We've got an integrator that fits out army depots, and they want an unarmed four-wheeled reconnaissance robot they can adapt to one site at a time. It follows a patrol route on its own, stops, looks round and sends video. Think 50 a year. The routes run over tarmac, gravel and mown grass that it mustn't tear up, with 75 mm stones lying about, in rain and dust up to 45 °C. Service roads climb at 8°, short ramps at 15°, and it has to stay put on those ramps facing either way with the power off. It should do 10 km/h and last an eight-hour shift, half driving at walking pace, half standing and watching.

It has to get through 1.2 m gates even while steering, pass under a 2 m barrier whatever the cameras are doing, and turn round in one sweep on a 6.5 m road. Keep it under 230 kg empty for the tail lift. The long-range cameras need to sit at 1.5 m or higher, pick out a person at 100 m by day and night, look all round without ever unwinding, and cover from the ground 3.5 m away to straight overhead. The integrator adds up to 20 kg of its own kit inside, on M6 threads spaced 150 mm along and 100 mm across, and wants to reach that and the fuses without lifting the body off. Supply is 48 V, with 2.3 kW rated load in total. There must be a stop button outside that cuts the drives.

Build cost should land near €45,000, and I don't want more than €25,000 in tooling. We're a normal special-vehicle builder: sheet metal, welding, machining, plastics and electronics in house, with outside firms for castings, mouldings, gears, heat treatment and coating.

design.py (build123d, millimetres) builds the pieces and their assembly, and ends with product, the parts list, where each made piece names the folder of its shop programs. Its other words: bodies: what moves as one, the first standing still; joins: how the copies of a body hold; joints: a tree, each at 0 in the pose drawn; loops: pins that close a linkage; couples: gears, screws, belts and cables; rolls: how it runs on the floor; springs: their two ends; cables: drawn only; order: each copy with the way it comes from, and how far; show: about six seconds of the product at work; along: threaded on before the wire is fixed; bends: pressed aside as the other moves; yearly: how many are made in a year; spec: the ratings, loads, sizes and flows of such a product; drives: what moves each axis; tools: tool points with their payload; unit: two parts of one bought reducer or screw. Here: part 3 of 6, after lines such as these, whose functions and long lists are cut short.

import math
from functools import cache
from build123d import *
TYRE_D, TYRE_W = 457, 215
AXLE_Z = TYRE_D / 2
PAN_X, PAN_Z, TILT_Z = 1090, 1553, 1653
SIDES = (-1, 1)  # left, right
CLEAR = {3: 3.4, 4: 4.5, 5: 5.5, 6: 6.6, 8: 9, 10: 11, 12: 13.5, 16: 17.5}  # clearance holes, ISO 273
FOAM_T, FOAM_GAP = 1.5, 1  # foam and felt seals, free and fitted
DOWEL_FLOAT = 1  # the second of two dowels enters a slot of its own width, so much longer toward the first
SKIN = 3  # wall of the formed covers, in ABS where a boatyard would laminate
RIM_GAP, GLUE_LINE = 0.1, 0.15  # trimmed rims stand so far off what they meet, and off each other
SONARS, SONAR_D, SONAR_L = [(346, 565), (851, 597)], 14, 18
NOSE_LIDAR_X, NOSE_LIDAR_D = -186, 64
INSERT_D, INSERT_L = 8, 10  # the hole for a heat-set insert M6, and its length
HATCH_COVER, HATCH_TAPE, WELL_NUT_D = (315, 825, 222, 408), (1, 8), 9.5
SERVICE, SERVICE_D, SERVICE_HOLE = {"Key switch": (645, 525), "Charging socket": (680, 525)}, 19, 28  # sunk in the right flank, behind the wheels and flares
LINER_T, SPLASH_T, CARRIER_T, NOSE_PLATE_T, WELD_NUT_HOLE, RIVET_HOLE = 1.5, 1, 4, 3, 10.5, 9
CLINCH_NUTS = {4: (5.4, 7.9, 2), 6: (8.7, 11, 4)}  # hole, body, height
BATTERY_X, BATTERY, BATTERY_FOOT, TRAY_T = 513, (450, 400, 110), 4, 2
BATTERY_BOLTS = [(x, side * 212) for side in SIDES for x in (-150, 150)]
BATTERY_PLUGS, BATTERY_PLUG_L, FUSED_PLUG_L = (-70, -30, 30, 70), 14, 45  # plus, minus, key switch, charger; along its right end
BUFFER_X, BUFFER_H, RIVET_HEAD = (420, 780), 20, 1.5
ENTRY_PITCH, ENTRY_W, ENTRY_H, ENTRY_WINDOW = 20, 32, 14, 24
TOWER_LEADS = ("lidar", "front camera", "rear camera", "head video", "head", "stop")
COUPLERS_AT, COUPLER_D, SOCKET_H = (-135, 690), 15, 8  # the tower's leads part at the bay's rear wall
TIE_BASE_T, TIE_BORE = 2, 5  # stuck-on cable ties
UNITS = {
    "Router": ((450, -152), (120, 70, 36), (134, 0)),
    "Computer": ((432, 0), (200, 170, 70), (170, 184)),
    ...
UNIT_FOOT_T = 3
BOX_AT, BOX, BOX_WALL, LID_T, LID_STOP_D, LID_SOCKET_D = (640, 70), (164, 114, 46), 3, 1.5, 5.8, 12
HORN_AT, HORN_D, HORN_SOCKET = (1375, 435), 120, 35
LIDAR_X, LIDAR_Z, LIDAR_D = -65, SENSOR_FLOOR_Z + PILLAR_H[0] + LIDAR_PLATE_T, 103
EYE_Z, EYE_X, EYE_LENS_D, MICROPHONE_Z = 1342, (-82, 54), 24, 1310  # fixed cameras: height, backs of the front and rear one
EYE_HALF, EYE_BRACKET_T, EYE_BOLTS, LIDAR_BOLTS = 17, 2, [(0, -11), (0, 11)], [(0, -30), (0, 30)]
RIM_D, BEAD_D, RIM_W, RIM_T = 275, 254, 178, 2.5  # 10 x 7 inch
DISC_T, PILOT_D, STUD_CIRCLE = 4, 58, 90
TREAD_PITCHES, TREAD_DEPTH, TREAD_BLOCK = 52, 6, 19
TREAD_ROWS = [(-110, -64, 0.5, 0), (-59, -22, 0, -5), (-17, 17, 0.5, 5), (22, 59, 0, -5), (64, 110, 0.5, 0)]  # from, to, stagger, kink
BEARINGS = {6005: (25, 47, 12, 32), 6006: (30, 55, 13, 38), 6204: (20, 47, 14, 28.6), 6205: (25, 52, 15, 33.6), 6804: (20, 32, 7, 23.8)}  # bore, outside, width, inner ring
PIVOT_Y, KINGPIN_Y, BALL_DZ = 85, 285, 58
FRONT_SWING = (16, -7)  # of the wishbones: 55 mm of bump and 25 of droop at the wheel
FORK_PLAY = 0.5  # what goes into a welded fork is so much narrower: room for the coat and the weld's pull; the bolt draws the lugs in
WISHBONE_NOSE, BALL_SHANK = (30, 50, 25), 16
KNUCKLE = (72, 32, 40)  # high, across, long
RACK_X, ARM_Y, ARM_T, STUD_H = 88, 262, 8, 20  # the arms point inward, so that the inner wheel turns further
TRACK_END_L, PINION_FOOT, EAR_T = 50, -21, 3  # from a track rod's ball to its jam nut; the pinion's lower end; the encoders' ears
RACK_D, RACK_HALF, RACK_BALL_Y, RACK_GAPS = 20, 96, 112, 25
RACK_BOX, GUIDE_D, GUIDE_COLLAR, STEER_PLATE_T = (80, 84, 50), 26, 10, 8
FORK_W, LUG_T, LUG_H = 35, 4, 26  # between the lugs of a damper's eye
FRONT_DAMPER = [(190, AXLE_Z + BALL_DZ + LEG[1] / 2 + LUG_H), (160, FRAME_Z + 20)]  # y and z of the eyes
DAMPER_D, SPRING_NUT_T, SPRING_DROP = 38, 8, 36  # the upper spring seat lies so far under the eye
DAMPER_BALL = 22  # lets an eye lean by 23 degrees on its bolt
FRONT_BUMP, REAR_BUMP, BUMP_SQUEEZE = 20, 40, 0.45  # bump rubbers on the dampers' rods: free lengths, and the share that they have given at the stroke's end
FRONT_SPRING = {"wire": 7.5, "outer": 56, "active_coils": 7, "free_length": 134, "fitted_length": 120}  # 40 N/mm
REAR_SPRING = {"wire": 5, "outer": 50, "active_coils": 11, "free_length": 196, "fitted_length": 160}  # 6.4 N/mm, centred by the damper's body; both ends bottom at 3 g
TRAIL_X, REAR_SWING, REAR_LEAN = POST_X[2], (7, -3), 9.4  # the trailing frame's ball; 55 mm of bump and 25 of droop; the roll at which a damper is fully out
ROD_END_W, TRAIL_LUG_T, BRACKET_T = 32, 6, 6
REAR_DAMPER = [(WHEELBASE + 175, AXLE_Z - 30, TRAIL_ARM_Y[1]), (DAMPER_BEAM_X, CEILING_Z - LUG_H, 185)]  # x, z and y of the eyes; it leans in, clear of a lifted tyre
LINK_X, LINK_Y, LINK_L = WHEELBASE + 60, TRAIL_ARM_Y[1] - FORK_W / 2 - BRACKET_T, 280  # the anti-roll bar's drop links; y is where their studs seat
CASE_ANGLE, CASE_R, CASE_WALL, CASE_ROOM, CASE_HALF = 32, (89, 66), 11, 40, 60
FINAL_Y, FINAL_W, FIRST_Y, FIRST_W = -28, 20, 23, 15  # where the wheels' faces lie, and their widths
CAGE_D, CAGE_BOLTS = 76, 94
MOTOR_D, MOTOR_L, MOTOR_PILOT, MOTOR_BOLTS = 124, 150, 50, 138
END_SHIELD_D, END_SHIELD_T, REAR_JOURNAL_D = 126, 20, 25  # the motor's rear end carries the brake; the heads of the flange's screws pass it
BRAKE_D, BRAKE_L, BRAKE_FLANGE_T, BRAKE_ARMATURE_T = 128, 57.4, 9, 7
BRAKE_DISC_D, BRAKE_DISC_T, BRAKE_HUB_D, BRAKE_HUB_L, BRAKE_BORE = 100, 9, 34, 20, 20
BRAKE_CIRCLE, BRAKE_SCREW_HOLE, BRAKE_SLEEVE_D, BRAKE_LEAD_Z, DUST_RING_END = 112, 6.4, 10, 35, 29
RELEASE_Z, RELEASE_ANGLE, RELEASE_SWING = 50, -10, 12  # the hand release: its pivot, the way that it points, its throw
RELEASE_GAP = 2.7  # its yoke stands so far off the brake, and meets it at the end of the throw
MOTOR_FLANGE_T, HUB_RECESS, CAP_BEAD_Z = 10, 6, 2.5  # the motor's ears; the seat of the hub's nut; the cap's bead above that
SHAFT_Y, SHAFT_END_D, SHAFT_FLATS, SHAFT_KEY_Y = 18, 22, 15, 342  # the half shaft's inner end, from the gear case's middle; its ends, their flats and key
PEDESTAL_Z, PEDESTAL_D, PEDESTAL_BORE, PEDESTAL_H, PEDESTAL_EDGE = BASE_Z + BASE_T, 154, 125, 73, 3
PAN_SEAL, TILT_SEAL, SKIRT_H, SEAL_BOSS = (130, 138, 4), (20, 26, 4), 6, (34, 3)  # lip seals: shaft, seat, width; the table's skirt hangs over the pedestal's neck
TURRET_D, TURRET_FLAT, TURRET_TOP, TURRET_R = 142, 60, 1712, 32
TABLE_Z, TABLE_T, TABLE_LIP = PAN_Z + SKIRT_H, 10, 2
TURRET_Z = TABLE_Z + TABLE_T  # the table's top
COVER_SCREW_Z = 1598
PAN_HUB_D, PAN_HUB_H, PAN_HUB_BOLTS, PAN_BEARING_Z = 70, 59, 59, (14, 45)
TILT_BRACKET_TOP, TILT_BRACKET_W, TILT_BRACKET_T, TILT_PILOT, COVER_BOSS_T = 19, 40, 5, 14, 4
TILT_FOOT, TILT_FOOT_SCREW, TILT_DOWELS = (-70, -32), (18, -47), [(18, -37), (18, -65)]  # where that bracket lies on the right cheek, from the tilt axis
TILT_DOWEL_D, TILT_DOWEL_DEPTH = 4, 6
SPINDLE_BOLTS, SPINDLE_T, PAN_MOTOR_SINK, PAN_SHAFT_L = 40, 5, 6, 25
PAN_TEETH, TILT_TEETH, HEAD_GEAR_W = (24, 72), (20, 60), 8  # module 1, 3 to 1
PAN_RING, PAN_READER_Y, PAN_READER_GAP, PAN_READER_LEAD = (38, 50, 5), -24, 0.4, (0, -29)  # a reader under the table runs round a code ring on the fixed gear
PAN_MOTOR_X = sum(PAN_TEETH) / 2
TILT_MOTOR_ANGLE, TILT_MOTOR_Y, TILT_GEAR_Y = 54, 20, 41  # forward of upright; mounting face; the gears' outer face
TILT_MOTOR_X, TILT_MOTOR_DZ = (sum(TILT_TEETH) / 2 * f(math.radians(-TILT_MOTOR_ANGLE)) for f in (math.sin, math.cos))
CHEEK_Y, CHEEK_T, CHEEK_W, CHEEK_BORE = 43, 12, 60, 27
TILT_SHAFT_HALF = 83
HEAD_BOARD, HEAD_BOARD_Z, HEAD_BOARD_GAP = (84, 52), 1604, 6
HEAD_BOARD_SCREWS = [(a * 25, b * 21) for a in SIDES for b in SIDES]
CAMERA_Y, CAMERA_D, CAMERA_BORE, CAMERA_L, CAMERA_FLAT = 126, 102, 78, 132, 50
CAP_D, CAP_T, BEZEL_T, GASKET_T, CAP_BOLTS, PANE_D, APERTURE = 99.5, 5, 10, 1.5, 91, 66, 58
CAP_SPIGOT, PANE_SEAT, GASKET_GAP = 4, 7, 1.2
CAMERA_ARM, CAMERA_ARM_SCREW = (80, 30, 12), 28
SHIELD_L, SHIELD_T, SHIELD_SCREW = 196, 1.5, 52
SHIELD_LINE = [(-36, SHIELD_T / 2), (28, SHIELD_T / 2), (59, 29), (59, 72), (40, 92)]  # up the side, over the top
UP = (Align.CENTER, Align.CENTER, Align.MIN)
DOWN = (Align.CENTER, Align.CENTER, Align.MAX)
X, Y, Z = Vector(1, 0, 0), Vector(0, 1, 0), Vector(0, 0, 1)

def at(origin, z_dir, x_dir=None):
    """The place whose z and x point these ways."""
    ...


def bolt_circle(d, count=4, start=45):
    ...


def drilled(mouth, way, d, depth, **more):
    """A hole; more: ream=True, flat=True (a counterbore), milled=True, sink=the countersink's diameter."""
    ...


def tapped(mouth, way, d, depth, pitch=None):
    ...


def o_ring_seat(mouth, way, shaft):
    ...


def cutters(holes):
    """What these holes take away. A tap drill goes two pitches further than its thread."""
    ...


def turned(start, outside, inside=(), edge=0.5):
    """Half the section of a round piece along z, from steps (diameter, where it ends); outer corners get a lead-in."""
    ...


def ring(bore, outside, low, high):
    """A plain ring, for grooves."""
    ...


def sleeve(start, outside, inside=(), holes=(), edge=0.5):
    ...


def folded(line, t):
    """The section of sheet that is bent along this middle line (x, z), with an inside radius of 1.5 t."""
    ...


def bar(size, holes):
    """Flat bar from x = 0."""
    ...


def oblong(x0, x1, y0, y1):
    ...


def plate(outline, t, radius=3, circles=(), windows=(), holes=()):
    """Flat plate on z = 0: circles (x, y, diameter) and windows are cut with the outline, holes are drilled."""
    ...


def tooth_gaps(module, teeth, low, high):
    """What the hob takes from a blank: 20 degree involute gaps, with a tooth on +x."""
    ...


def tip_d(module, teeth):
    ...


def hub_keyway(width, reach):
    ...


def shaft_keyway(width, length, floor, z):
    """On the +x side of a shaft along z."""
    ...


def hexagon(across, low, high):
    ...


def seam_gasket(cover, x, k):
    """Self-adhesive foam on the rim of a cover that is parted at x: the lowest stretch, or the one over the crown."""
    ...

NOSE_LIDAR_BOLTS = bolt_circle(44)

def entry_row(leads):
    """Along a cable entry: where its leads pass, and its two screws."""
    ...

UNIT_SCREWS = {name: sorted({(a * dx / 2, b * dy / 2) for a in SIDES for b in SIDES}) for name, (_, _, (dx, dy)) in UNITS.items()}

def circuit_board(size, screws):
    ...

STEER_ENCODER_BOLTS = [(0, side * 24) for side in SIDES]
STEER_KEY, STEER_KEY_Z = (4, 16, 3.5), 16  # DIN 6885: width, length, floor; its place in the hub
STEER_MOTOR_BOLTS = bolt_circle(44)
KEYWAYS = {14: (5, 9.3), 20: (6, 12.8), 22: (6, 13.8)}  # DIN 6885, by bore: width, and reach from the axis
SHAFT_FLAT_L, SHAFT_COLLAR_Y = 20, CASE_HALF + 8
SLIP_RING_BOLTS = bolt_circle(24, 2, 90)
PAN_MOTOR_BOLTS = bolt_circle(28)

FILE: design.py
CHEEK_BOLTS = [(x, side * (CHEEK_Y + CHEEK_T / 2)) for side in SIDES for x in (-15, 15)]
PAN_READER_BOLTS = bolt_circle(26, 2, 0)
TABLE_HOLES = [drilled((PAN_MOTOR_X, 0, TABLE_T), -Z, 22, TABLE_T + 3, ream=True), drilled((PAN_MOTOR_X, 0, TABLE_T), -Z, 36.5, PAN_MOTOR_SINK, flat=True),
               *(drilled((PAN_MOTOR_X + x, y, 0), Z, CLEAR[3], 6) for x, y in PAN_MOTOR_BOLTS),
               *(tapped((x, y, TABLE_T), -Z, d, TABLE_T + 2) for places, d in ((bolt_circle(SPINDLE_BOLTS), 4), ([(x, PAN_READER_Y) for x, _ in PAN_READER_BOLTS], 3)) for x, y in places),
               *(drilled((x, y, 0), Z, CLEAR[5], TABLE_T + 2) for x, y in [*CHEEK_BOLTS, PAN_READER_LEAD])]


def make_pan_table():
    return sleeve(-SKIRT_H, [(TURRET_D, TABLE_LIP), (TURRET_D - 2 * SKIN - 0.6, TABLE_T)], [(PAN_SEAL[1], 0), (30, TABLE_T)], TABLE_HOLES)


GEAR_HUB, GEAR_SCREW_Z = 15, 11.5  # length over teeth and hub; the set screw's place
# Gears with a hub and set screw: teeth, bore, hub
HUB_GEARS = {"pan pinion": (PAN_TEETH[0], 8, 18), "tilt pinion": (TILT_TEETH[0], 8, 17), "tilt gear": (TILT_TEETH[1], 20, 30)}


def gear_screw_hole(bore, hub):
    return [tapped((hub / 2, 0, GEAR_SCREW_Z), -X, 4, (hub - bore) / 2 + 2)]


def hub_gear(teeth, bore, hub):
    with BuildPart() as gear:
        revolve(turned(0, [(tip_d(1, teeth), HEAD_GEAR_W), (hub, GEAR_HUB)], [(bore, GEAR_HUB)], 0.3), Axis.Z)
        add(tooth_gaps(1, teeth, 0, HEAD_GEAR_W), mode=Mode.SUBTRACT)
        add(cutters(gear_screw_hole(bore, hub)), mode=Mode.SUBTRACT)
    return gear.part


def make_pan_pinion():
    return hub_gear(*HUB_GEARS["pan pinion"])


def make_tilt_pinion():
    return hub_gear(*HUB_GEARS["tilt pinion"])


def make_tilt_gear():
    return hub_gear(*HUB_GEARS["tilt gear"])


CHEEK_FOOT = TURRET_Z - TILT_Z
TILT_ENCODER_BOLTS = bolt_circle(48, 2, 0)
CHEEK_HOLES = [*(tapped((x, CHEEK_FOOT, CHEEK_T / 2), Y, 5, 12) for x, _ in CHEEK_BOLTS[:2]),
               *(tapped((side * CHEEK_W / 2, COVER_SCREW_Z - TILT_Z, CHEEK_T / 2), X * -side, 3, 8) for side in SIDES),
               *(tapped((x, y, 0), Z, 3, 8) for x, y in [*TILT_ENCODER_BOLTS, *((x, HEAD_BOARD_Z - TILT_Z + z) for x, z in HEAD_BOARD_SCREWS)])]
TILT_FOOT_SINK = 5.5
CHEEK_FACE_HOLES = [*(drilled((x, y, CHEEK_T), -Z, TILT_DOWEL_D, CHEEK_T + 1, ream=True) for x, y in TILT_DOWELS),  # cut in one set-up with the bearing's seat
                    drilled((*TILT_FOOT_SCREW, CHEEK_T), -Z, CLEAR[5], CHEEK_T + 1), drilled((*TILT_FOOT_SCREW, CHEEK_T), -Z, 10, TILT_FOOT_SINK, milled=True)]


def make_tilt_cheek():
    """About the tilt axis; z = 0 is the inner face."""
    with BuildPart() as cheek:
        with BuildSketch() as blank:
            Polygon(*oblong(-CHEEK_W / 2, CHEEK_W / 2, CHEEK_FOOT, 28), align=None)
            fillet(blank.vertices().group_by(Axis.Y)[-1], 18)
            Circle(CHEEK_BORE / 2, mode=Mode.SUBTRACT)
        extrude(amount=CHEEK_T)
        add(cutters([drilled((0, 0, CHEEK_T), -Z, 32, BEARINGS[6804][2], sink=33), *CHEEK_HOLES, *CHEEK_FACE_HOLES]), mode=Mode.SUBTRACT)
    return cheek.part


ARM_SCREW_Y = CAMERA_Y - CAMERA_FLAT - CAMERA_ARM[2] / 2
TILT_FLATS, TILT_FLAT_X = (-ARM_SCREW_Y, TILT_GEAR_Y - GEAR_SCREW_Z, ARM_SCREW_Y), 9.3
TILT_FLAT_W, TILT_PORT_Y = 6, -19
TILT_SHAFT_HOLES = [drilled((-10, 0, TILT_PORT_Y), X, 11, 10)]

def make_tilt_shaft():
    """Hollow, with a port for the cameras' leads and three flats for set screws."""
    clip = CHEEK_Y + CHEEK_T
    with BuildPart() as shaft:
        revolve(turned(-TILT_SHAFT_HALF, [(20, TILT_SHAFT_HALF)], [(13, TILT_SHAFT_HALF)]), Axis.Z)
        add([ring(19, 21, clip, clip + 1.3), ring(19, 21, -clip - 1.3, -clip)], mode=Mode.SUBTRACT)  # DIN 471
        with Locations(*((TILT_FLAT_X + 2, 0, z) for z in TILT_FLATS)):
            Box(4, 20, TILT_FLAT_W, mode=Mode.SUBTRACT)
        add(cutters(TILT_SHAFT_HOLES), mode=Mode.SUBTRACT)
    return shaft.part


WORM_BOLTS = [(x, side * 15) for x in (-35, 13) for side in SIDES]
TILT_BRACKET = (TILT_BRACKET_TOP + TILT_MOTOR_DZ - TILT_FOOT[0], TILT_BRACKET_W, CHEEK_Y - TILT_MOTOR_Y)
TILT_BRACKET_STEP = TILT_BRACKET[0] + TILT_FOOT[0] - TILT_FOOT[1]
TILT_BRACKET_SCREW, TILT_BRACKET_DOWEL, TILT_BRACKET_SLOT = ((TILT_BRACKET_TOP + TILT_MOTOR_DZ - y, x + TILT_MOTOR_X, TILT_BRACKET[2]) for x, y in (TILT_FOOT_SCREW, *TILT_DOWELS))
TILT_BRACKET_HOLES = [drilled((TILT_BRACKET_TOP, 0, TILT_BRACKET_T), -Z, TILT_PILOT, TILT_BRACKET_T + 1, ream=True),
                      *(drilled((TILT_BRACKET_TOP - x, y, TILT_BRACKET_T), -Z, CLEAR[4], TILT_BRACKET_T + 1) for x, y in WORM_BOLTS),
                      tapped(TILT_BRACKET_SCREW, -Z, 5, 12), drilled(TILT_BRACKET_DOWEL, -Z, TILT_DOWEL_D, TILT_DOWEL_DEPTH, ream=True)]


def make_tilt_motor_bracket():
    """The motor's pilot, and a hole and a slot for the two dowels in the bearing's cheek, set the gears' distance."""
    with BuildPart() as bracket:
        Box(*TILT_BRACKET, align=(Align.MIN, Align.CENTER, Align.MIN))
        with Locations((0, 0, TILT_BRACKET_T)):
            Box(2 * TILT_BRACKET_STEP, *TILT_BRACKET[1:], align=UP, mode=Mode.SUBTRACT)
        chamfer(bracket.edges().filter_by(Axis.Z).group_by(Axis.X)[0], 2)
        add(cutters(TILT_BRACKET_HOLES), mode=Mode.SUBTRACT)
        with BuildSketch(Plane(TILT_BRACKET_SLOT, x_dir=X, z_dir=-Z)):
            SlotOverall(TILT_DOWEL_D + DOWEL_FLOAT, TILT_DOWEL_D)
        extrude(amount=TILT_DOWEL_DEPTH, mode=Mode.SUBTRACT)
    return bracket.part


def make_head_board():
    return circuit_board(HEAD_BOARD, HEAD_BOARD_SCREWS)


COVER_SCREWS = [(side * (CHEEK_Y + CHEEK_T / 2), COVER_SCREW_Z - TABLE_Z) for side in SIDES]
SEAL_BOSS_Y = TURRET_FLAT + SEAL_BOSS[1]


@cache
def make_turret_cover():
    """The rear half; turned round, it is the front half too. z = 0 is the table's underside."""
    forms = []
    for wall in (0, SKIN):
        r, flat, top = TURRET_D / 2 - wall, TURRET_FLAT - wall, TURRET_TOP - TABLE_Z - wall
        with BuildPart() as form:
            with Locations((0, 0, top)):
                Cylinder(r, top - TABLE_LIP + wall, align=DOWN, rotation=(0, 0, 180))
            fillet(form.edges().group_by(Axis.Z)[-1], TURRET_R - wall)
            with BuildSketch(Plane.YZ):
                Polygon((flat, 25 - wall / 2), (flat + 20, 1 - wall / 2), (flat + 20, top + 1), (flat, top + 1), align=None)
                mirror(about=Plane.YZ)
            extrude(amount=TURRET_D, both=True, mode=Mode.SUBTRACT)
        forms.append(form.part)
    with BuildPart() as room:
        add(forms[1])
        add(cutters([drilled((CHEEK_W / 2, y, z), X, 11, 40) for y, z in COVER_SCREWS]), mode=Mode.SUBTRACT)  # leaves the screw bosses
    with BuildPart() as cover:
        add(forms[0])
        with Locations(at((0, 0, TILT_Z - TABLE_Z), Y)):
            Cylinder(SEAL_BOSS[0] / 2, 2 * SEAL_BOSS_Y)
        add(room.part, mode=Mode.SUBTRACT)
        add(cutters([drilled((0, side * SEAL_BOSS_Y, TILT_Z - TABLE_Z), Y * -side, TILT_SEAL[1] + RIM_GAP, TILT_SEAL[2]) for side in SIDES]), mode=Mode.SUBTRACT)
        add(cutters([drilled((CHEEK_W / 2 + x, y, z), X, d, 40) for y, z in COVER_SCREWS for x, d in ((0, CLEAR[3]), (COVER_BOSS_T, 7))]), mode=Mode.SUBTRACT)
        add(cutters([drilled((0, -TURRET_D / 2, TILT_Z - TABLE_Z), Y, 21, TURRET_D)]), mode=Mode.SUBTRACT)
        split(bisect_by=Plane.YZ.offset(FOAM_GAP / 2))
    return cover.part


def make_side_gasket():
    return seam_gasket(make_turret_cover(), 0, 0)


def make_crown_gasket():
    return seam_gasket(make_turret_cover(), 0, -1)


CAP_SCREWS, MODULE_BOLTS = bolt_circle(CAP_BOLTS), bolt_circle(32, 2, 90)
HOUSING_END_HOLES = [tapped((x, y, end * CAMERA_L / 2), Z * -end, 3, 8) for end in SIDES for x, y in CAP_SCREWS]
HOUSING_SIDE_HOLES = [*(tapped((0, -CAMERA_FLAT, end * CAMERA_ARM_SCREW), Y, 5, 7.3) for end in SIDES), *(tapped((0, CAMERA_FLAT, end * SHIELD_SCREW), -Y, 4, 7.6) for end in SIDES),
                      drilled((0, -CAMERA_FLAT, 0), Y, 20.25, 14)]  # only the shaft's hole goes through the wall
SHAFT_RING_SEAT = o_ring_seat((0, -CAMERA_FLAT, 0), Y, 20)


def make_camera_housing():
    """Along z, looking toward +z; the arm lies on the flat at -y, the sunshield on the other."""
    with BuildPart() as housing:
        revolve(turned(-CAMERA_L / 2, [(CAMERA_D, CAMERA_L / 2)], [(CAMERA_BORE, CAMERA_L / 2)]), Axis.Z)
        with GridLocations(0, 2 * CAMERA_FLAT + 4, 1, 2):
            Box(40, 4, CAMERA_L, mode=Mode.SUBTRACT)
        add(cutters([*HOUSING_END_HOLES, *HOUSING_SIDE_HOLES, SHAFT_RING_SEAT]), mode=Mode.SUBTRACT)
    return housing.part


CAP_HOLES = [drilled((x, y, CAP_T), -Z, CLEAR[3], CAP_T + 6) for x, y in CAP_SCREWS + MODULE_BOLTS]
BEZEL_HOLES = [hole for x, y in CAP_SCREWS for hole in (drilled((x, y, BEZEL_T), -Z, CLEAR[3], BEZEL_T + 2), drilled((x, y, BEZEL_T), -Z, 6, BEZEL_T - CAP_T, flat=True))]


def make_camera_cap():
    return sleeve(-CAP_SPIGOT, [(CAMERA_BORE - 0.4, 0), (CAP_D, CAP_T)], holes=CAP_HOLES, edge=1)


def make_camera_bezel():
    return sleeve(-CAP_SPIGOT, [(CAMERA_BORE - 0.4, 0), (CAP_D, BEZEL_T)], [(PANE_D + 0.3, PANE_SEAT), (APERTURE, BEZEL_T)], BEZEL_HOLES)


def make_camera_gasket():
    return sleeve(0, [(CAP_D, GASKET_T)], [(CAMERA_BORE, GASKET_T)], [drilled((x, y, 0), Z, CLEAR[3], GASKET_T) for x, y in CAP_SCREWS], edge=0)


CAMERA_ARM_HOLES = [drilled((CAMERA_ARM[0] / 2, 0, -CAMERA_ARM[2] / 2), Z, 20, CAMERA_ARM[2] + 3, ream=True), tapped((CAMERA_ARM[0] / 2, CAMERA_ARM[1] / 2, 0), -Y, 5, 8),
                    *(drilled((CAMERA_ARM[0] / 2 + end * CAMERA_ARM_SCREW, 0, -CAMERA_ARM[2] / 2), Z, d, depth, **more)
                      for end in SIDES for d, depth, more in ((CLEAR[5], CAMERA_ARM[2] + 2, {}), (9.5, 6, {"flat": True})))]


def make_camera_arm():
    return bar(CAMERA_ARM, CAMERA_ARM_HOLES)


def make_sunshield():
    with BuildPart() as shield:
        extrude(folded(SHIELD_LINE, SHIELD_T), amount=SHIELD_L / 2, both=True)
        fillet(shield.edges().filter_by(Axis.Z).group_by(Axis.X)[0], 4)
        add(cutters([drilled((0, end * SHIELD_SCREW, 0), Z, CLEAR[4], SHIELD_T) for end in SIDES]), mode=Mode.SUBTRACT)
    return shield.part


# ================================================================ bought: wheels
def make_tyre():
    """Turf tyre: five staggered rows of blocks, the outer ones running over the shoulder."""
    crown, seat, bead = TYRE_D / 2, BEAD_D / 2, RIM_W / 2
    shoulder, edge = (crown - 34, 103), (crown - 8, 62)
    floor = [(crown - TREAD_DEPTH, 19.5), (edge[0] - TREAD_DEPTH, edge[1]), (shoulder[0] - 3, shoulder[1] - 4)]
    floor = [*((r, -z) for r, z in floor[::-1]), *floor]
    with BuildPart() as band:
        with BuildSketch(Plane.XZ.rotated((0, 0, -15))):
            with BuildLine():
                top = ThreePointArc((edge[0], -edge[1]), (crown, 0), edge)
                for side, end in ((-1, 0), (1, 1)):
                    TangentArc(top @ end, (shoulder[0], side * shoulder[1]), tangent=(top % end) * side)
                Polyline((shoulder[0], -shoulder[1]), *floor, shoulder)
            make_face()
        revolve(axis=Axis.Z, revolution_arc=30)
    blocks = []
    for low, high, stagger, kink in TREAD_ROWS:
        flank = [(0, low), (kink, (low + high) / 2), (0, high)] if kink else [(0, low), (0, high)]
        with BuildPart() as block:
            with BuildSketch(Plane.YZ):
                Polygon(*((y + TREAD_BLOCK / 2, z) for y, z in flank), *((y - TREAD_BLOCK / 2, z) for y, z in flank[::-1]), align=None)
            extrude(amount=TYRE_D)
            add(band.part, mode=Mode.INTERSECT)
        blocks += [block.part.rotate(Axis.Z, 360 * (k + stagger) / TREAD_PITCHES) for k in range(TREAD_PITCHES)]
    with BuildPart() as tyre:
        with BuildSketch(Plane.XZ):
            with BuildLine():
                Polyline(*floor)
                ThreePointArc((crown - 26, -66), (crown - 15, 0), (crown - 26, 66))
                for side in SIDES:
                    ThreePointArc((floor[-1][0], side * floor[-1][1]), (170, side * (TYRE_W / 2 - 1)), (RIM_D / 2 + 1, side * bead))
                    Polyline((RIM_D / 2 + 1, side * bead), (seat + 4, side * bead), (seat, side * (bead - 4)), (seat, side * (bead - 17)))
                    ThreePointArc((seat, side * (bead - 17)), (168, side * 91), (crown - 26, side * 66))
            make_face()
        revolve(axis=Axis.Z)
        add(tyre.part.fuse(*blocks, glue=True), mode=Mode.REPLACE)
    return tyre.part


def make_rim():
    """Pressed steel drop-centre wheel; +z is outward, the disc lies just inboard of the middle."""
    seat, bead = BEAD_D / 2 - RIM_T / 2, RIM_W / 2 + RIM_T / 2
    half = [(RIM_D / 2, bead), (seat, bead), (seat, bead - 20), (seat - 9, bead - 28), (seat - 9, bead - 42), (seat - 19, bead - 52)]
    barrel = folded([*((r, -z) for r, z in half), *half[::-1]], RIM_T)
    disc = folded([(PILOT_D / 2, -DISC_T / 2), (64, -DISC_T / 2), (80, 12), (92, 4), (seat - 20, 20)], DISC_T)
    with BuildPart() as rim:
        revolve(barrel, Axis.Z)
        revolve(disc, Axis.Z)
        with PolarLocations(STUD_CIRCLE / 2, 4):
            Cylinder(CLEAR[10] / 2, 20, mode=Mode.SUBTRACT)
        with Locations(Location((seat - 13, 0, bead - 47), (0, -35, 0))):
            Cylinder(4, 30, align=UP)  # valve
    return rim.part


def make_hub_cap():
    """Its bead snaps into the hub's groove."""
    with BuildPart() as cap:
        Cylinder(39.9 / 2, 27, align=UP)
        fillet(cap.edges().group_by(Axis.Z)[-1], 5)
        offset(amount=-1.5, openings=cap.faces().sort_by(Axis.Z)[0])
        with BuildSketch(Plane.XZ):
            Polygon((19.5, CAP_BEAD_Z - 1.5), (20.45, CAP_BEAD_Z + 0.4), (20.45, CAP_BEAD_Z + 0.9), (19.5, CAP_BEAD_Z + 0.9), align=None)
        revolve(axis=Axis.Z)
    return cap.part


# ================================================================ bought: standard parts
HEXAGON = {4: 7, 5: 8, 6: 10, 8: 13, 10: 16, 12: 18, 16: 24}


def shank(d, length):
    with BuildPart() as rod:
        Cylinder(d / 2, length, align=DOWN)
        chamfer(rod.edges().group_by(Axis.Z)[0], min(0.12 * d, 0.6))
    return rod.part


def cap_screw(d, length):
    """ISO 4762."""
    head, key = {3: (5.5, 2.5), 4: (7, 3), 5: (8.5, 4), 6: (10, 5), 8: (13, 6), 10: (16, 8)}[d]
    with BuildPart() as screw:
        Cylinder(head / 2, d, align=UP)
        chamfer(screw.edges().group_by(Axis.Z)[-1], 0.08 * d)
        add(shank(d, length))
        add(hexagon(key, 0.45 * d, d), mode=Mode.SUBTRACT)
    return screw.part


def button_screw(d, length):
    """ISO 7380."""
    head, key = {3: (5.7, 2), 4: (7.6, 2.5), 5: (9.5, 3), 8: (14, 5)}[d]
    with BuildPart() as screw:
        with BuildSketch(Plane.XZ):
            with BuildLine():
                edge = Polyline((0.62 * key, 0.55 * d), (0, 0.55 * d), (0, 0), (head / 2, 0), (head / 2, 0.08 * d))
                RadiusArc(edge @ 0, edge @ 1, 0.55 * head)
            make_face()
        revolve(axis=Axis.Z)
        add(shank(d, length))
        add(hexagon(key, 0.22 * d, d), mode=Mode.SUBTRACT)
    return screw.part


def sunk_screw(d, length):
    """ISO 10642."""
    with BuildPart() as screw:
        Cone(d / 2, 1.12 * d, 0.62 * d, align=DOWN)
        add(shank(d, length))
        add(hexagon(0.6 * d, -0.44 * d, 0), mode=Mode.SUBTRACT)
    return screw.part


def set_screw(d, length):
    """ISO 4026."""
    with BuildPart() as screw:
        add(shank(d, length))
        add(hexagon(d / 2, -2, 0), mode=Mode.SUBTRACT)
    return screw.part


def tapping_screw(d, length):
    with BuildPart() as screw:
        Cylinder(0.95 * d, 0.83 * d, align=UP)
        fillet(screw.edges().group_by(Axis.Z)[-1], 0.35 * d)
        Cylinder(d / 2, length - 0.8 * d, align=DOWN)
        with Locations((0, 0, -length)):
            Cone(0.1 * d, d / 2, 0.8 * d, align=UP)
        with Locations((0, 0, 0.83 * d)), PolarLocations(0, 2, angular_range=180):
            Box(d, 0.2 * d, 0.9 * d, mode=Mode.SUBTRACT)
    return screw.part


def hex_bolt(d, length):
    """ISO 4017."""
    with BuildPart() as bolt:
        add(hexagon(HEXAGON[d], 0, {6: 4, 10: 6.4, 12: 7.5}[d]))
        add(shank(d, length))
    return bolt.part


def lock_nut(d):
    """ISO 7040."""
    height, top = {8: (6.8, 9.2), 10: (8.4, 11.4), 12: (10.8, 14.4), 16: (14.8, 19.6)}[d]
    with BuildPart() as nut:
        add(hexagon(HEXAGON[d], 0, height))
        with Locations((0, 0, height)):
            Cone(0.47 * HEXAGON[d], 0.4 * HEXAGON[d], top - height, align=UP)
        Hole(d / 2)
    return nut.part


def thin_nut(d):
    """ISO 4035."""
    with BuildPart() as nut:
        add(hexagon(HEXAGON[d], 0, d / 2))
        Hole(d / 2)
    return nut.part


def panel_nut(d, t):
    with BuildPart() as nut:
        add(hexagon(d + 3, 0, t))
        Hole(d / 2)
    return nut.part


def flange_nut(d):
    """DIN 6923."""
    across_flats, flange = {10: (15, 21.8), 16: (24, 34.5)}[d]
    with BuildPart() as nut:
        add(hexagon(across_flats, 0, d))
        Cylinder(flange / 2, 0.15 * d, align=UP)
        with Locations((0, 0, 0.15 * d)):
            Cone(flange / 2, 0.7 * d, 0.2 * d, align=UP)
        Hole(d / 2)
    return nut.part


def washer(bore, outside, t):
    return sleeve(0, [(outside, t)], [(bore, t)], edge=0)


def o_ring(bore, cord=2):
    with BuildPart() as seal:
        Torus((bore + cord) / 2, cord / 2)
    return seal.part


def dowel(d, length, edge=0.3):
    return sleeve(0, [(d, length)], edge=edge)


def standoff(d, across, length, stud):
    with BuildPart() as post:
        add(hexagon(across, 0, length))
        add(shank(d, stud))
        with Locations((0, 0, length)):
            Cylinder(d / 2, min(2 * d, length - 0.5), align=DOWN, mode=Mode.SUBTRACT)
    return post.part


def make_threaded_insert():
    return sleeve(-INSERT_L, [(INSERT_D, 0)], [(6, 0)], edge=0)


def make_rivet_nut():  # as sold; setting folds its neck behind the wall
    return sleeve(-14, [(RIVET_HOLE, 0), (13, RIVET_HEAD)], [(6, -7.5), (7.2, RIVET_HEAD)], edge=0)


def clinch_nut(d):  # pressing makes the sheet flow into a groove in its shank
    hole, body, height = CLINCH_NUTS[d]
    return sleeve(-0.9, [(hole, 0), (body, height)], [(d, height)], edge=0)


def make_well_nut():  # as sold; the screw swells its rubber behind the wall
    return sleeve(-12, [(WELL_NUT_D, 0), (14, FOAM_GAP)], [(5, -7), (5.3, FOAM_GAP)], edge=0)


def make_weld_nut():
    """DIN 929."""
    with BuildPart() as nut:
        add(hexagon(14, 0, 6.5))
        Cylinder((WELD_NUT_HOLE - 0.1) / 2, 0.9, align=DOWN)
        Hole(4)
    return nut.part


def make_rubber_buffer():
    return sleeve(-18, [(6, 0), (20, BUFFER_H)], holes=[drilled((0, 0, BUFFER_H), -Z, 6, 7)])


def cable_entry(leads):
    """Frame and slit rubber inserts close round the leads, which keep their plugs."""
    row, screws = entry_row(leads)
    half = screws[1][0] + 8
    return plate(oblong(-half, half, -ENTRY_W / 2, ENTRY_W / 2), ENTRY_H, 6, [*((*row[lead], d) for lead, d in leads.items()), *((*screw, CLEAR[4]) for screw in screws)])


def make_lid_socket():
    return sleeve(-10, [(LID_SOCKET_D, 0), (16, 3), (14, SOCKET_H)])


def make_fused_plug():
    return sleeve(-10, [(26, 20), (18, FUSED_PLUG_L)], holes=[drilled((0, 0, -10), Z, 20, 10)])


def make_port_grommet():
    return sleeve(-4, [(11, 0), (14, 1.5)], [(8, 1.5)])


def make_tie_mount():
    """The cable runs along x."""
    with BuildPart() as mount:
        Box(20, 20, TIE_BASE_T, align=UP)
        with BuildSketch(Plane.YZ), Locations((0, TIE_BASE_T + TIE_BORE / 2)):
            RectangleRounded(TIE_BORE + 2, TIE_BORE + 2, 3)
            RectangleRounded(TIE_BORE, TIE_BORE, 2, mode=Mode.SUBTRACT)
        extrude(amount=2, both=True)
    return mount.part


def inner_ring(number):
    bore, _, width, shoulder = BEARINGS[number]
    return sleeve(0, [(shoulder, width)], [(bore, width)], edge=0.4)


def outer_ring(number):
    _, outside, width, shoulder = BEARINGS[number]
    return sleeve(0, [(outside, width)], [(shoulder + 0.1, width)], edge=0.4)


def bush(bore, length):  # as it sits; it is sold oversize for a reamed bore
    return sleeve(1 - length, [(bore + 2, 0), (bore + 8, 1)], [(bore + 0.06, 1)], edge=0.3)


def circlip(inside, outside, t):
    with BuildPart() as clip:
        add(ring(inside, outside, 0, t))
        with Locations((0, -outside / 2, 0)):
            Box(outside / 7, outside / 2, 3 * t, mode=Mode.SUBTRACT)
    return clip.part


def key(width, length):
    """DIN 6885 A."""
    with BuildPart() as piece:
        with BuildSketch():
            SlotOverall(length, width)
        extrude(amount=width)
    return piece.part


def make_oil_plug():
    with BuildPart() as plug:
        revolve(turned(-8, [(10, 0), (14, 3)]), Axis.Z)
        add(hexagon(5, -2, 3), mode=Mode.SUBTRACT)
    return plug.part


def make_breather():
    with BuildPart() as vent:
        revolve(turned(-8, [(10, 0), (14, 1), (9, 8), (13, 14)]), Axis.Z)
        add(hexagon(14, 1, 6))
        add(cutters([drilled((0, 0, -8), Z, 3, 17), drilled((0, 0, 7), Y, 1.5, 6)]), mode=Mode.SUBTRACT)
    return vent.part


def make_oil_seal():
    with BuildPart() as seal:
        with BuildSketch(Plane.XZ):
            Polygon((12.5, 0), (17, 0), (17.5, 0.7), (17.5, 6.3), (17, 7), (15.7, 7), (15.7, 2), (13.2, 2), (13.5, 6.6), (12.6, 6.6), (11, 5), (12.4, 2), align=None)
        revolve(axis=Axis.Z)
    return seal.part


def lip_seal(shaft, seat, width):
    """Its thin lip points to +z, toward the weather, and is drawn 0.3 into the shaft."""
    r, outer = shaft / 2, seat / 2
    with BuildPart() as seal:
        with BuildSketch(Plane.XZ):
            Polygon((r + 0.8, 0), (outer - 0.3, 0), (outer, 0.5), (outer, width), (outer - 1, width), (outer - 1, 1), (r + 1.2, 1), (r + 0.2, width - 0.2), (r - 0.3, width - 0.4), align=None)
        revolve(axis=Axis.Z)
    return seal.part


# ================================================================ bought: joints and dampers
def ball_stud(ball, height, across, d, length):
    """The ball at the origin, its threaded end toward -z."""
    with BuildPart() as stud:
        Sphere(ball / 2)
        Cylinder(ball / 4, height, align=DOWN)
        add(hexagon(across, -height, 5 - height))
        add(Pos(0, 0, -height) * shank(d, length))
    return stud.part


def ball_socket(ball, d, reach, bore=0):
    """Its housing, with a shank toward -y."""
    with BuildPart() as socket:
        with Locations((0, 0, -ball / 4)):
            Cylinder(0.8 * ball, 0.95 * ball, align=UP)
        fillet(socket.edges().group_by(Axis.Z)[-1], ball / 4)
        add(Solid.make_cylinder(d / 2, reach - 0.65 * ball, Plane((0, -reach, 0), z_dir=Y)))
        Sphere(ball / 2 + 0.03, mode=Mode.SUBTRACT)
        if bore:
            add(cutters([drilled((0, -reach, 0), Y, bore, 26)]), mode=Mode.SUBTRACT)
    return socket.part


def make_ball_joint():
    return ball_socket(22, BALL_SHANK, 56)


def make_ball_joint_stud():
    return ball_stud(22, BALL_DZ - KNUCKLE[0] / 2, 17, 12, 12)


def make_track_rod_end():
    return ball_socket(16, 15, TRACK_END_L, 10)


def make_track_rod_stud():
    return ball_stud(16, STUD_H, 15, 10, 22)


def make_drop_link():
    """A socket at each end; the upper ball is at the origin."""
    with BuildPart() as link:
        add(ball_socket(16, 10, LINK_L / 2))
        mirror(about=Plane.XZ.offset(LINK_L / 2))
    return link.part


def make_rack_joint():
    foot = RACK_HALF - RACK_BALL_Y
    with BuildPart() as socket:
        revolve(turned(foot - 12, [(10, foot), (26, 4)]), Axis.Z)
        Sphere(8.03, mode=Mode.SUBTRACT)
    return socket.part


TIE_ROD_L = ARM_Y - RACK_BALL_Y - 30


def make_tie_rod():
    with BuildPart() as rod:
        revolve(turned(0, [(8, 16), (10, TIE_ROD_L)]), Axis.Z)
        Sphere(8)
    return rod.part


BOOT_L, BOOT_WALL = 118, 1.2


def make_rack_boot():
    """From the guide's collar to the tie rod; the folds, 90 long, work between 45 and 135."""
    line = [(16, 1), (16, 10), *((14 + 7 * (k % 2), 14 + 5 * k) for k in range(19)), (5, BOOT_L - 9), (5, BOOT_L)]
    with BuildPart() as boot:
        with BuildSketch(Plane.XZ):
            Polygon(*((r + BOOT_WALL, z) for r, z in line), *line[::-1], align=None)
        revolve(axis=Axis.Z)
    return boot.part


def eye_ball(ball, bore, width, collar):
    """Along y."""
    with BuildPart() as piece:
        Sphere(ball / 2, rotation=(90, 0, 0))
        Box(ball, width, ball, mode=Mode.INTERSECT)
        add(dowel(collar, width, 0.8).moved(at(Y * -width / 2, Y)))
        Cylinder(bore / 2, width, rotation=(90, 0, 0), mode=Mode.SUBTRACT)
    return piece.part


def make_rod_end():
    with BuildPart() as body:
        Cylinder(21, 15, rotation=(90, 0, 0))
        revolve(turned(-66, [(16, -22), (14, -17)]), Axis.Z)
        Sphere(28.58 / 2 + 0.03, rotation=(90, 0, 0), mode=Mode.SUBTRACT)
    return body.part


def make_rod_end_ball():
    return eye_ball(28.58, 12.05, ROD_END_W, 18)  # its long, slim collars let the housing lean by 19 degrees


def make_damper_ball():
    return eye_ball(DAMPER_BALL, 10.1, FORK_W - FORK_PLAY, 14)


def stroke(eyes, pivot, swing):
    """How much shorter and longer a damper gets as its arm swings."""
    foot, top, centre = Vector(eyes[0]), Vector(eyes[1]), Vector(pivot)
    return [(top - centre - (foot - centre).rotate(Axis.Z, angle)).length - (top - foot).length for angle in swing]


FRONT_STROKE = stroke(FRONT_DAMPER, (PIVOT_Y, AXLE_Z + BALL_DZ), FRONT_SWING)
REAR_STROKE = stroke(REAR_DAMPER, (TRAIL_X, AXLE_Z), REAR_SWING)


def spring_seat(eyes, spring):
    return (eyes[1] - eyes[0]).length - SPRING_DROP - spring["fitted_length"]


def piston_top(eyes, travel, rubber):
    return math.dist(*eyes) - SPRING_DROP - 15 - (1 - BUMP_SQUEEZE) * rubber + travel[0] - travel[1]


def damper(eyes, travel, rubber):
    """The lower eye at the origin; the bump rubber meets its top before the piston's room ends the stroke."""
    top = piston_top(eyes, travel, rubber) + travel[1] + 10
    with BuildPart() as body:
        Cylinder(14, 10, rotation=(90, 0, 0))
        revolve(turned(12, [(9, 20), (DAMPER_D, top)]), Axis.Z)
        Sphere(DAMPER_BALL / 2 + 0.03, rotation=(90, 0, 0), mode=Mode.SUBTRACT)
        add(cutters([drilled((0, 0, top), -Z, 12.1, 11), drilled((0, 0, top - 10), -Z, 30.1, travel[1] - travel[0] + 10)]), mode=Mode.SUBTRACT)
    return body.part


def damper_rod(eyes, spring, travel, rubber):
    length, piston = math.dist(*eyes), piston_top(eyes, travel, rubber)
    seat = length - SPRING_DROP
    with BuildPart() as rod:
        revolve(turned(piston - 10, [(30, piston), (12, seat - 5), (spring["outer"] - 2 * spring["wire"] - 1, seat), (spring["outer"] + 2, seat + 4), (9, length - 12)]), Axis.Z)
        with Locations(Location((0, 0, length), (90, 0, 0))):
            Cylinder(14, 10)
            Sphere(DAMPER_BALL / 2 + 0.03, mode=Mode.SUBTRACT)
    return rod.part


def bump_rubber(eyes, rubber):
    """It grips the rod under the spring's seat."""
    top = math.dist(*eyes) - SPRING_DROP - 5
    return sleeve(top - rubber, [(26, top - 0.6 * rubber), (32, top)], [(12, top)], edge=1)


def make_spring_nut():
    with BuildPart() as nut:
        add(ring(DAMPER_D, 58, 0, SPRING_NUT_T))
        with PolarLocations(29, 6):
            Box(5, 6, SPRING_NUT_T, align=UP, mode=Mode.SUBTRACT)  # for a hook spanner
    return nut.part


def make_front_damper():
    return damper(FRONT_DAMPER, FRONT_STROKE, FRONT_BUMP)


def make_front_damper_rod():
    return damper_rod(FRONT_DAMPER, FRONT_SPRING, FRONT_STROKE, FRONT_BUMP)


def make_front_bump_rubber():
    return bump_rubber(FRONT_DAMPER, FRONT_BUMP)


def make_rear_damper():
    return damper(REAR_DAMPER, REAR_STROKE, REAR_BUMP)


def make_rear_damper_rod():
    return damper_rod(REAR_DAMPER, REAR_SPRING, REAR_STROKE, REAR_BUMP)


def make_rear_bump_rubber():
    return bump_rubber(REAR_DAMPER, REAR_BUMP)


# ================================================================ bought: drives
CAGE_FLANGE_Y, CAGE_MIDDLE = FINAL_Y + FINAL_W, -9
CAGE_HOLES = [tapped((x, y, CAGE_FLANGE_Y), Z, 8, 10) for x, y in bolt_circle(CAGE_BOLTS, 6, 0)]


def make_differential_cage():
    """With its cross pin and two planets, whose teeth are not drawn."""
    journal = CASE_ROOM + BEARINGS[6006][2]
    outside = [(30, -CASE_ROOM), (37, 1 - CASE_ROOM), (CAGE_D, CAGE_FLANGE_Y), (112, CAGE_FLANGE_Y + 10), (CAGE_D, 20), (44, CASE_ROOM - 1), (37, CASE_ROOM), (30, journal)]
    with BuildPart() as cage:
        revolve(turned(-journal, outside, [(23, -36), (32.1, -29), (62, 11), (32.1, 36), (23, journal)]), Axis.Z)
        with Locations(Location((0, 0, CAGE_MIDDLE), (90, 0, 0)), Location((0, 0, CAGE_MIDDLE), (-90, 0, 0))):
            Cylinder(5, 34, align=UP)
            with Locations((0, 0, 17)):
                Cone(9.6, 16.9, 10, align=UP)
        add(cutters(CAGE_HOLES), mode=Mode.SUBTRACT)
    return cage.part


def side_gear(back):
    """Measured outward from the gear case's middle; its back bears on the cage."""
    with BuildPart() as gear:
        with BuildSketch(Plane.XZ):
            Polygon((0, back - 11), (16, back - 11), (27, back - 3), (27, back - 0.1), (16, back - 0.1), (16, 35.9), (0, 35.9), align=None)
        revolve(axis=Axis.Z)
        with BuildSketch(Plane.XY.offset(SHAFT_Y - 1)):
            Circle(SHAFT_END_D / 2 + 0.05)
            Rectangle(30, SHAFT_FLATS + 0.1, mode=Mode.INTERSECT)
        extrude(amount=SHAFT_FLAT_L, mode=Mode.SUBTRACT)
    return gear.part


def make_left_side_gear():
    return side_gear(20 - CAGE_MIDDLE)


def make_right_side_gear():
    return side_gear(20 + CAGE_MIDDLE)


BRAKE_BOLTS, ENCODER_BOLTS = bolt_circle(BRAKE_CIRCLE, 3, 90), bolt_circle(58, 2, 0)
MOTOR_HOLES = [tapped((x, y, MOTOR_L), -Z, 6, 15) for x, y in BRAKE_BOLTS]
BRAKE_HOLES = [tapped((x, y, BRAKE_L), -Z, 3, 8) for x, y in ENCODER_BOLTS]
TERMINALS = (18, -69, 32)  # where the phase leads leave the terminal box
ROTOR_TIP = FIRST_Y - 0.5 - CASE_HALF
ROTOR_HOLES = [tapped((0, 0, ROTOR_TIP), Z, 5, 13)]
ROTOR_KEY, BRAKE_KEY = (5, 14, 4, ROTOR_TIP + 8.5), (6, 20, 6.5, MOTOR_L + BRAKE_FLANGE_T + BRAKE_HUB_L / 2)  # DIN 6885: width, length, floor, place


def make_traction_motor():
    """The flange's face is z = 0."""
    shield = MOTOR_L - END_SHIELD_T
    with BuildPart() as motor:
        revolve(turned(-8, [(MOTOR_PILOT - 0.04, 0), (MOTOR_D, 16), (MOTOR_D - 16, shield), (END_SHIELD_D, MOTOR_L)], [(17.1, 20), (61, shield), (REAR_JOURNAL_D + 0.1, MOTOR_L)]), Axis.Z)
        with BuildSketch():
            RectangleRounded(MOTOR_D - 6, MOTOR_D - 6, 16)
            Circle(MOTOR_PILOT / 2, mode=Mode.SUBTRACT)
            with Locations(*bolt_circle(MOTOR_BOLTS)):
                Circle(CLEAR[6] / 2, mode=Mode.SUBTRACT)
        extrude(amount=MOTOR_FLANGE_T)
        with Locations((0, 0, MOTOR_L / 2)), PolarLocations(MOTOR_D / 2 - 5.5, 24):
            Box(10, 3, MOTOR_L - 30)
        with Locations((0, TERMINALS[1] + 5, TERMINALS[2])):
            Box(2 * TERMINALS[0], 28, 36)
        add(cutters(MOTOR_HOLES), mode=Mode.SUBTRACT)
    return motor.part


def make_traction_rotor():
    steps = [(14, FIRST_Y + FIRST_W + 1 - CASE_HALF), (17, 20.1), (60, MOTOR_L - END_SHIELD_T - 0.1), (REAR_JOURNAL_D, MOTOR_L),
             (BRAKE_BORE, MOTOR_L + BRAKE_FLANGE_T + BRAKE_HUB_L + 2), (8, MOTOR_L + BRAKE_L + 10)]
    with BuildPart() as rotor:
        revolve(turned(ROTOR_TIP, steps), Axis.Z)
        add([shaft_keyway(*ROTOR_KEY), shaft_keyway(*BRAKE_KEY)], mode=Mode.SUBTRACT)
        add(cutters(ROTOR_HOLES), mode=Mode.SUBTRACT)
    return rotor.part


RELEASE = Location((0, 0, RELEASE_Z), (0, 0, RELEASE_ANGLE))


def make_brake():
    """The disc runs between a steel flange and the armature."""
    bore, armature = BRAKE_HUB_D + 1, BRAKE_FLANGE_T + BRAKE_DISC_T
    with BuildPart() as brake:
        revolve(turned(0, [(BRAKE_D, BRAKE_FLANGE_T - 0.1)], [(bore, BRAKE_FLANGE_T - 0.1)]), Axis.Z)
        revolve(turned(armature + 0.1, [(BRAKE_D - 1, armature + BRAKE_ARMATURE_T), (BRAKE_D, BRAKE_L)], [(bore, BRAKE_L)]), Axis.Z)
        with Locations(*BRAKE_BOLTS):
            Cylinder(BRAKE_SLEEVE_D / 2, armature + BRAKE_ARMATURE_T, align=UP)
            Cylinder(BRAKE_SCREW_HOLE / 2, BRAKE_L, align=UP, mode=Mode.SUBTRACT)
        add(cutters([*BRAKE_HOLES, *(drilled(point(RELEASE, 0, side * BRAKE_D / 2, 0), heading(RELEASE, Y * -side), 6.1, 3) for side in SIDES)]), mode=Mode.SUBTRACT)
    return brake.part


def make_brake_dust_ring():
    return sleeve(1, [(BRAKE_D + 3, DUST_RING_END)], [(BRAKE_D, DUST_RING_END)])

def make_brake_lever():
    """A yoke on two pins along y, with a handle toward +x."""
    r = BRAKE_D / 2 + RELEASE_GAP
    with BuildPart() as lever:
        add(ring(2 * r, 2 * r + 6, -6, 6))
        split(bisect_by=Plane.YZ.offset(-8))
        add(sleeve(r + 1, [(8, r + 35), (14, r + 55)]).moved(across(0)))
        add([sleeve(BRAKE_D / 2 - 2.9, [(6, r + 1)]).moved(at((0, 0, 0), Y * side)) for side in SIDES])
    return lever.part


def make_brake_disc():
    with BuildPart() as disc:
        revolve(turned(0, [(BRAKE_DISC_D, BRAKE_DISC_T), (BRAKE_HUB_D, BRAKE_HUB_L)], [(BRAKE_BORE, BRAKE_HUB_L)]), Axis.Z)
        add(hub_keyway(*KEYWAYS[BRAKE_BORE]), mode=Mode.SUBTRACT)
    return disc.part


def encoder(d, height, ears, screw, bore, depth):
    """A round sensor on z = 0, with two ears."""
    with BuildPart() as sensor:
        Cylinder(d / 2, height, align=UP)
        fillet(sensor.edges().group_by(Axis.Z)[-1], 1.5)
        with BuildSketch():
            SlotCenterPoint((0, 0), ears[0], 11)
            with Locations(*ears):
                Circle(CLEAR[screw] / 2, mode=Mode.SUBTRACT)
        extrude(amount=EAR_T)
        Cylinder(bore / 2, depth, align=UP, mode=Mode.SUBTRACT)
    return sensor.part


def make_motor_encoder():
    return encoder(48, 14, ENCODER_BOLTS, 3, 20.6, 11)


def make_motor_encoder_ring():
    return sleeve(2, [(20, 10)], [(8.04, 10)])


def make_steering_encoder():
    return encoder(36, 14, STEER_ENCODER_BOLTS, 4, 10, 1)


def make_tilt_encoder():
    return encoder(38, 10, TILT_ENCODER_BOLTS, 3, 26.6, 10)


def make_tilt_encoder_ring():
    return sleeve(1, [(26, 10)], [(20.04, 10)])


def make_pan_encoder():
    height = TABLE_Z - PEDESTAL_Z - PAN_HUB_H - HEAD_GEAR_W - PAN_RING[2] - PAN_READER_GAP
    return encoder(16, height, PAN_READER_BOLTS, 3, 4, 1)


STEER_MOTOR_HOLES = [tapped((x, y, 0), -Z, 5, 10) for x, y in STEER_MOTOR_BOLTS]
PAN_MOTOR_HOLES = [tapped((x, y, 0), -Z, 3, 7) for x, y in PAN_MOTOR_BOLTS]
TILT_MOTOR_HOLES = [tapped((x, y, 0), -Z, 4, 6) for x, y in WORM_BOLTS]
STEER_MOTOR_L, PAN_MOTOR_L = 153.5, 110.5


def shaft_room(d):
    """In a gear motor, for its output shaft and that shaft's collar."""
    return [drilled((0, 0, -16.1), Z, d + 0.1, 30), drilled((0, 0, -16.1), Z, d + 6.2, 4.2)]


def output_shaft(d, length, flat_length):
    with BuildPart() as shaft:
        revolve(turned(-16, [(d + 6, -12), (d, length)]), Axis.Z)
        with Locations((d - 1, 0, length)):
            Box(d, d, flat_length, align=DOWN, mode=Mode.SUBTRACT)
    return shaft.part


def make_steering_motor():
    return sleeve(-STEER_MOTOR_L, [(52, -61.5), (56, 0), (31.95, 4)], holes=STEER_MOTOR_HOLES + shaft_room(12))


STEER_SHAFT_KEY_Z = RACK_BOX[2] / 2 + STEER_PLATE_T - STEER_KEY_Z


def make_steering_motor_shaft():
    with BuildPart() as shaft:
        revolve(turned(-16, [(18, -12), (12, 32)]), Axis.Z)
        add(shaft_keyway(*STEER_KEY, STEER_SHAFT_KEY_Z), mode=Mode.SUBTRACT)
    return shaft.part


def make_pan_motor():
    return sleeve(-PAN_MOTOR_L, [(33, -96.5), (35.8, -39.5), (36, 0), (21.95, 2.5)], holes=PAN_MOTOR_HOLES + shaft_room(8))


def make_pan_motor_shaft():
    return output_shaft(8, PAN_SHAFT_L, 15)


def make_tilt_motor():
    with BuildPart() as motor:
        with Locations((-11, 0, 0)):
            Box(58, 40, 33, align=DOWN)
        fillet(motor.edges().filter_by(Axis.Z), 3)
        revolve(turned(-1, [(TILT_PILOT - 0.03, 3)]), Axis.Z)
        add(Solid.make_cylinder(31.5 / 2, 52, Plane((-92, 0, -16.5), z_dir=X)))
        with Locations((-96, -10.4, -16.5), (-96, 10.4, -16.5)):
            Box(8, 0.5, 2.8)
        add(cutters(TILT_MOTOR_HOLES + shaft_room(8)), mode=Mode.SUBTRACT)
    return motor.part


def make_tilt_motor_shaft():
    return output_shaft(8, 17, 12)


SLIP_RING_HOLES, SLIP_RING_H = [tapped((x, y, 0), Z, 3, 5) for x, y in SLIP_RING_BOLTS], 30


def make_slip_ring():
    return sleeve(0, [(32, 5), (12.5, SLIP_RING_H - 5), (6, SLIP_RING_H)], holes=SLIP_RING_HOLES)


# ================================================================ bought: supply, computers and sensors
def make_battery():
    length, width, height = BATTERY
    with BuildPart() as battery:
        Box(*BATTERY, align=UP)
        fillet(battery.edges().filter_by(Axis.Z), 10)
        Box(length - 80, width + 48, BATTERY_FOOT, align=UP)
        with Locations(*BATTERY_BOLTS):
            Cylinder(CLEAR[6] / 2, 10, mode=Mode.SUBTRACT)
        add([Solid.make_cylinder(10, BATTERY_PLUG_L, Plane((x, width / 2, height / 2), z_dir=Y)) for x in BATTERY_PLUGS])
    return battery.part


# Keyed sockets on top of each unit of the shelf, by what they lead to
SOCKETS = {
    "Router": {"nose lidar": (-45, -15), "computer": (-45, 15)},
    "Computer": {"router": (-85, -60), "navigation": (-85, 60), "board": (85, 70), "lidar": (85, -70), "front camera": (85, -50), "rear camera": (85, -30), "head video": (85, -10)},
    "Navigation unit": {"computer": (-22, -22)},
    "Converter": {"board": (-40, 25), "plus": (50, 25), "minus": (50, 0)},
    "Fuse holder": {"battery": (-33, 0), "converter": (-11, 0), "precharge": (33, 0), "contactor": (11, 0)},
    "Precharge relay": {"fuse": (-20, 0), "controller": (0, 0), "coil": (20, 0)},
    "Contactor": {"fuse": (-18, 12), "controller": (18, 12), "relay": (-26, -14), "coil": (-6, -14)},
    "Traction controller": {"plus": (-40, 65), "minus": (40, 65), "precharge": (-40, 40), "board": (-40, -10), "converter": (-40, -55), "motor": (40, -40), "encoder": (40, 35)},
}


def unit(name, fins=0, aerials=(), dome=0):
    length, width, height = UNITS[name][1]
    with BuildPart() as case:
        Box(length, width, height, align=UP)
        fillet(case.edges().filter_by(Axis.Z), 6)
        if fins:
            with Locations((0, 0, height)), GridLocations(10, 0, fins, 1):
                Box(6, width, 24, mode=Mode.SUBTRACT)
        with Locations(*((x, y, height) for x, y in SOCKETS[name].values())):
            Cylinder(COUPLER_D / 2, SOCKET_H, align=UP)
        for x, y in aerials:
            with Locations((x, y, height)):
                Cone(6, 4, 80, align=UP)
        if dome:
            with Locations((4, 4, height)):
                Cone(dome, 0.7 * dome, 14, align=UP)
        with BuildSketch():
            RectangleRounded(*(max(size, spacing + 10) for size, spacing in zip((length, width), UNITS[name][2])), 6)
            with Locations(*UNIT_SCREWS[name]):
                Circle(CLEAR[4] / 2, mode=Mode.SUBTRACT)
        extrude(amount=UNIT_FOOT_T)
    return case.part


def make_router():
    return unit("Router", aerials=[(x, -22) for x in (0, 40)])


def make_computer():
    return unit("Computer", fins=14)


def make_navigation_unit():
    return unit("Navigation unit", dome=24)


def make_converter():
    return unit("Converter", fins=7)


def make_fuse_holder():
    return unit("Fuse holder")


def make_contactor():
    return unit("Contactor")


def make_traction_controller():
    return unit("Traction controller", fins=5)


def make_precharge_relay():
    return unit("Precharge relay")


def make_tower_connector():
    row, screws = entry_row(TOWER_LEADS)
    half = screws[1][0] + 8
    with BuildPart() as block:
        add(plate(oblong(-half, half, -ENTRY_W / 2, ENTRY_W / 2), ENTRY_H, 6, [(*screw, CLEAR[4]) for screw in screws]))
        with Locations(*((x, y, ENTRY_H / 2) for x, y in row.values())):
            Cylinder(COUPLER_D / 2, ENTRY_H + 2 * SOCKET_H)
    return block.part


def make_horn():
    with BuildPart() as horn:
        revolve(turned(-14, [(8, 0), (50, 14), (HORN_D, 24), (HORN_D - 26, 30), (46, 35)], edge=2), Axis.Z)
        add(hexagon(13, 35, 41))
        with Locations((-HORN_SOCKET, 0, 14)):
            Cylinder(5, 10, align=DOWN)  # socket
    return horn.part


NOSE_LIDAR_HOLES = [tapped((x, y, 0), Z, 4, 9) for x, y in NOSE_LIDAR_BOLTS]
LIDAR_HOLES = [tapped((x, y, 0), Z, 4, 8) for x, y in LIDAR_BOLTS]
EYE_HOLES = [tapped((x, y, 0), Z, 3, 8) for x, y in EYE_BOLTS]
MODULE_HOLES = [tapped((x, y, 0), Z, 3, 9) for x, y in MODULE_BOLTS]


def make_nose_lidar():
    return sleeve(0, [(NOSE_LIDAR_D, 50), (NOSE_LIDAR_D - 3, 84), (NOSE_LIDAR_D, 92)], holes=NOSE_LIDAR_HOLES)


def make_lidar():
    with BuildPart() as lidar:
        revolve(turned(0, [(LIDAR_D, 18), (LIDAR_D - 8, 56), (LIDAR_D, 72)], edge=1.5), Axis.Z)
        add(cutters(LIDAR_HOLES), mode=Mode.SUBTRACT)
    return lidar.part


def make_lidar_window():
    return sleeve(18, [(LIDAR_D - 2, 56)], [(LIDAR_D - 8, 56)], edge=0)


def camera(size, lens_d, length, holes):
    """Its back on z = 0, looking along +z."""
    with BuildPart() as body:
        Box(*size, align=UP)
        fillet(body.edges().filter_by(Axis.Z), 4)
        Cylinder(lens_d / 2, length, align=UP)
        with Locations((0, 0, length)):
            Cone(0.3 * lens_d, 0.42 * lens_d, 2, align=DOWN, mode=Mode.SUBTRACT)
        add(cutters(holes), mode=Mode.SUBTRACT)
    return body.part


def make_fixed_camera():
    return camera((2 * EYE_HALF, 2 * EYE_HALF, 30), EYE_LENS_D, 50, EYE_HOLES)


def make_zoom_camera():
    return camera((56, 48, 95), 46, 128, MODULE_HOLES)


def make_thermal_camera():
    return camera((48, 48, 80), 44, 128, MODULE_HOLES)


def make_pane():
    return sleeve(0, [(PANE_D, 3)])


def make_sonar():
    return sleeve(-SONAR_L, [(SONAR_D, 0), (17, 2)])


def make_stop_button():
    with BuildPart() as body:
        revolve(turned(-9.5, [(16, 0), (20, 5)]), Axis.Z)
        Box(11, 11, 34, align=DOWN)
        add(cutters([drilled((0, 0, 5), -Z, 10.2, 3), drilled((0, 0, 3), -Z, 12.2, 7)]), mode=Mode.SUBTRACT)
    return body.part


def make_stop_button_head():
    with BuildPart() as head:
        revolve(turned(0, [(12, 3), (10, 13), (30, 27)], edge=0), Axis.Z)
        fillet(head.edges().group_by(Axis.Z)[-1], 6)
    return head.part


def make_key_switch():
    with BuildPart() as switch:
        revolve(turned(-30, [(SERVICE_D, 0), (24, 5)]), Axis.Z)
        with Locations((0, 0, 5)):
            Box(2, 9, 16, mode=Mode.SUBTRACT)
    return switch.part


def make_charging_socket():
    return sleeve(-30, [(SERVICE_D, 0), (25, 3), (22, 12)])


# ================================================================ putting it together
# Screws, studs and set screws in tapped metal go in with medium thread locker
PLACES, BODIES, JOINS, ORDER = {}, {"frame": []}, [], []
HAND = dict(zip(SIDES, ("left", "right")))


def listed(vector):
    return [round(value, 4) + 0 for value in Vector(vector)]


def point(place, *local):
    return (place * Pos(*local)).position


def heading(place, way=Z):
    return point(place, way) - place.position
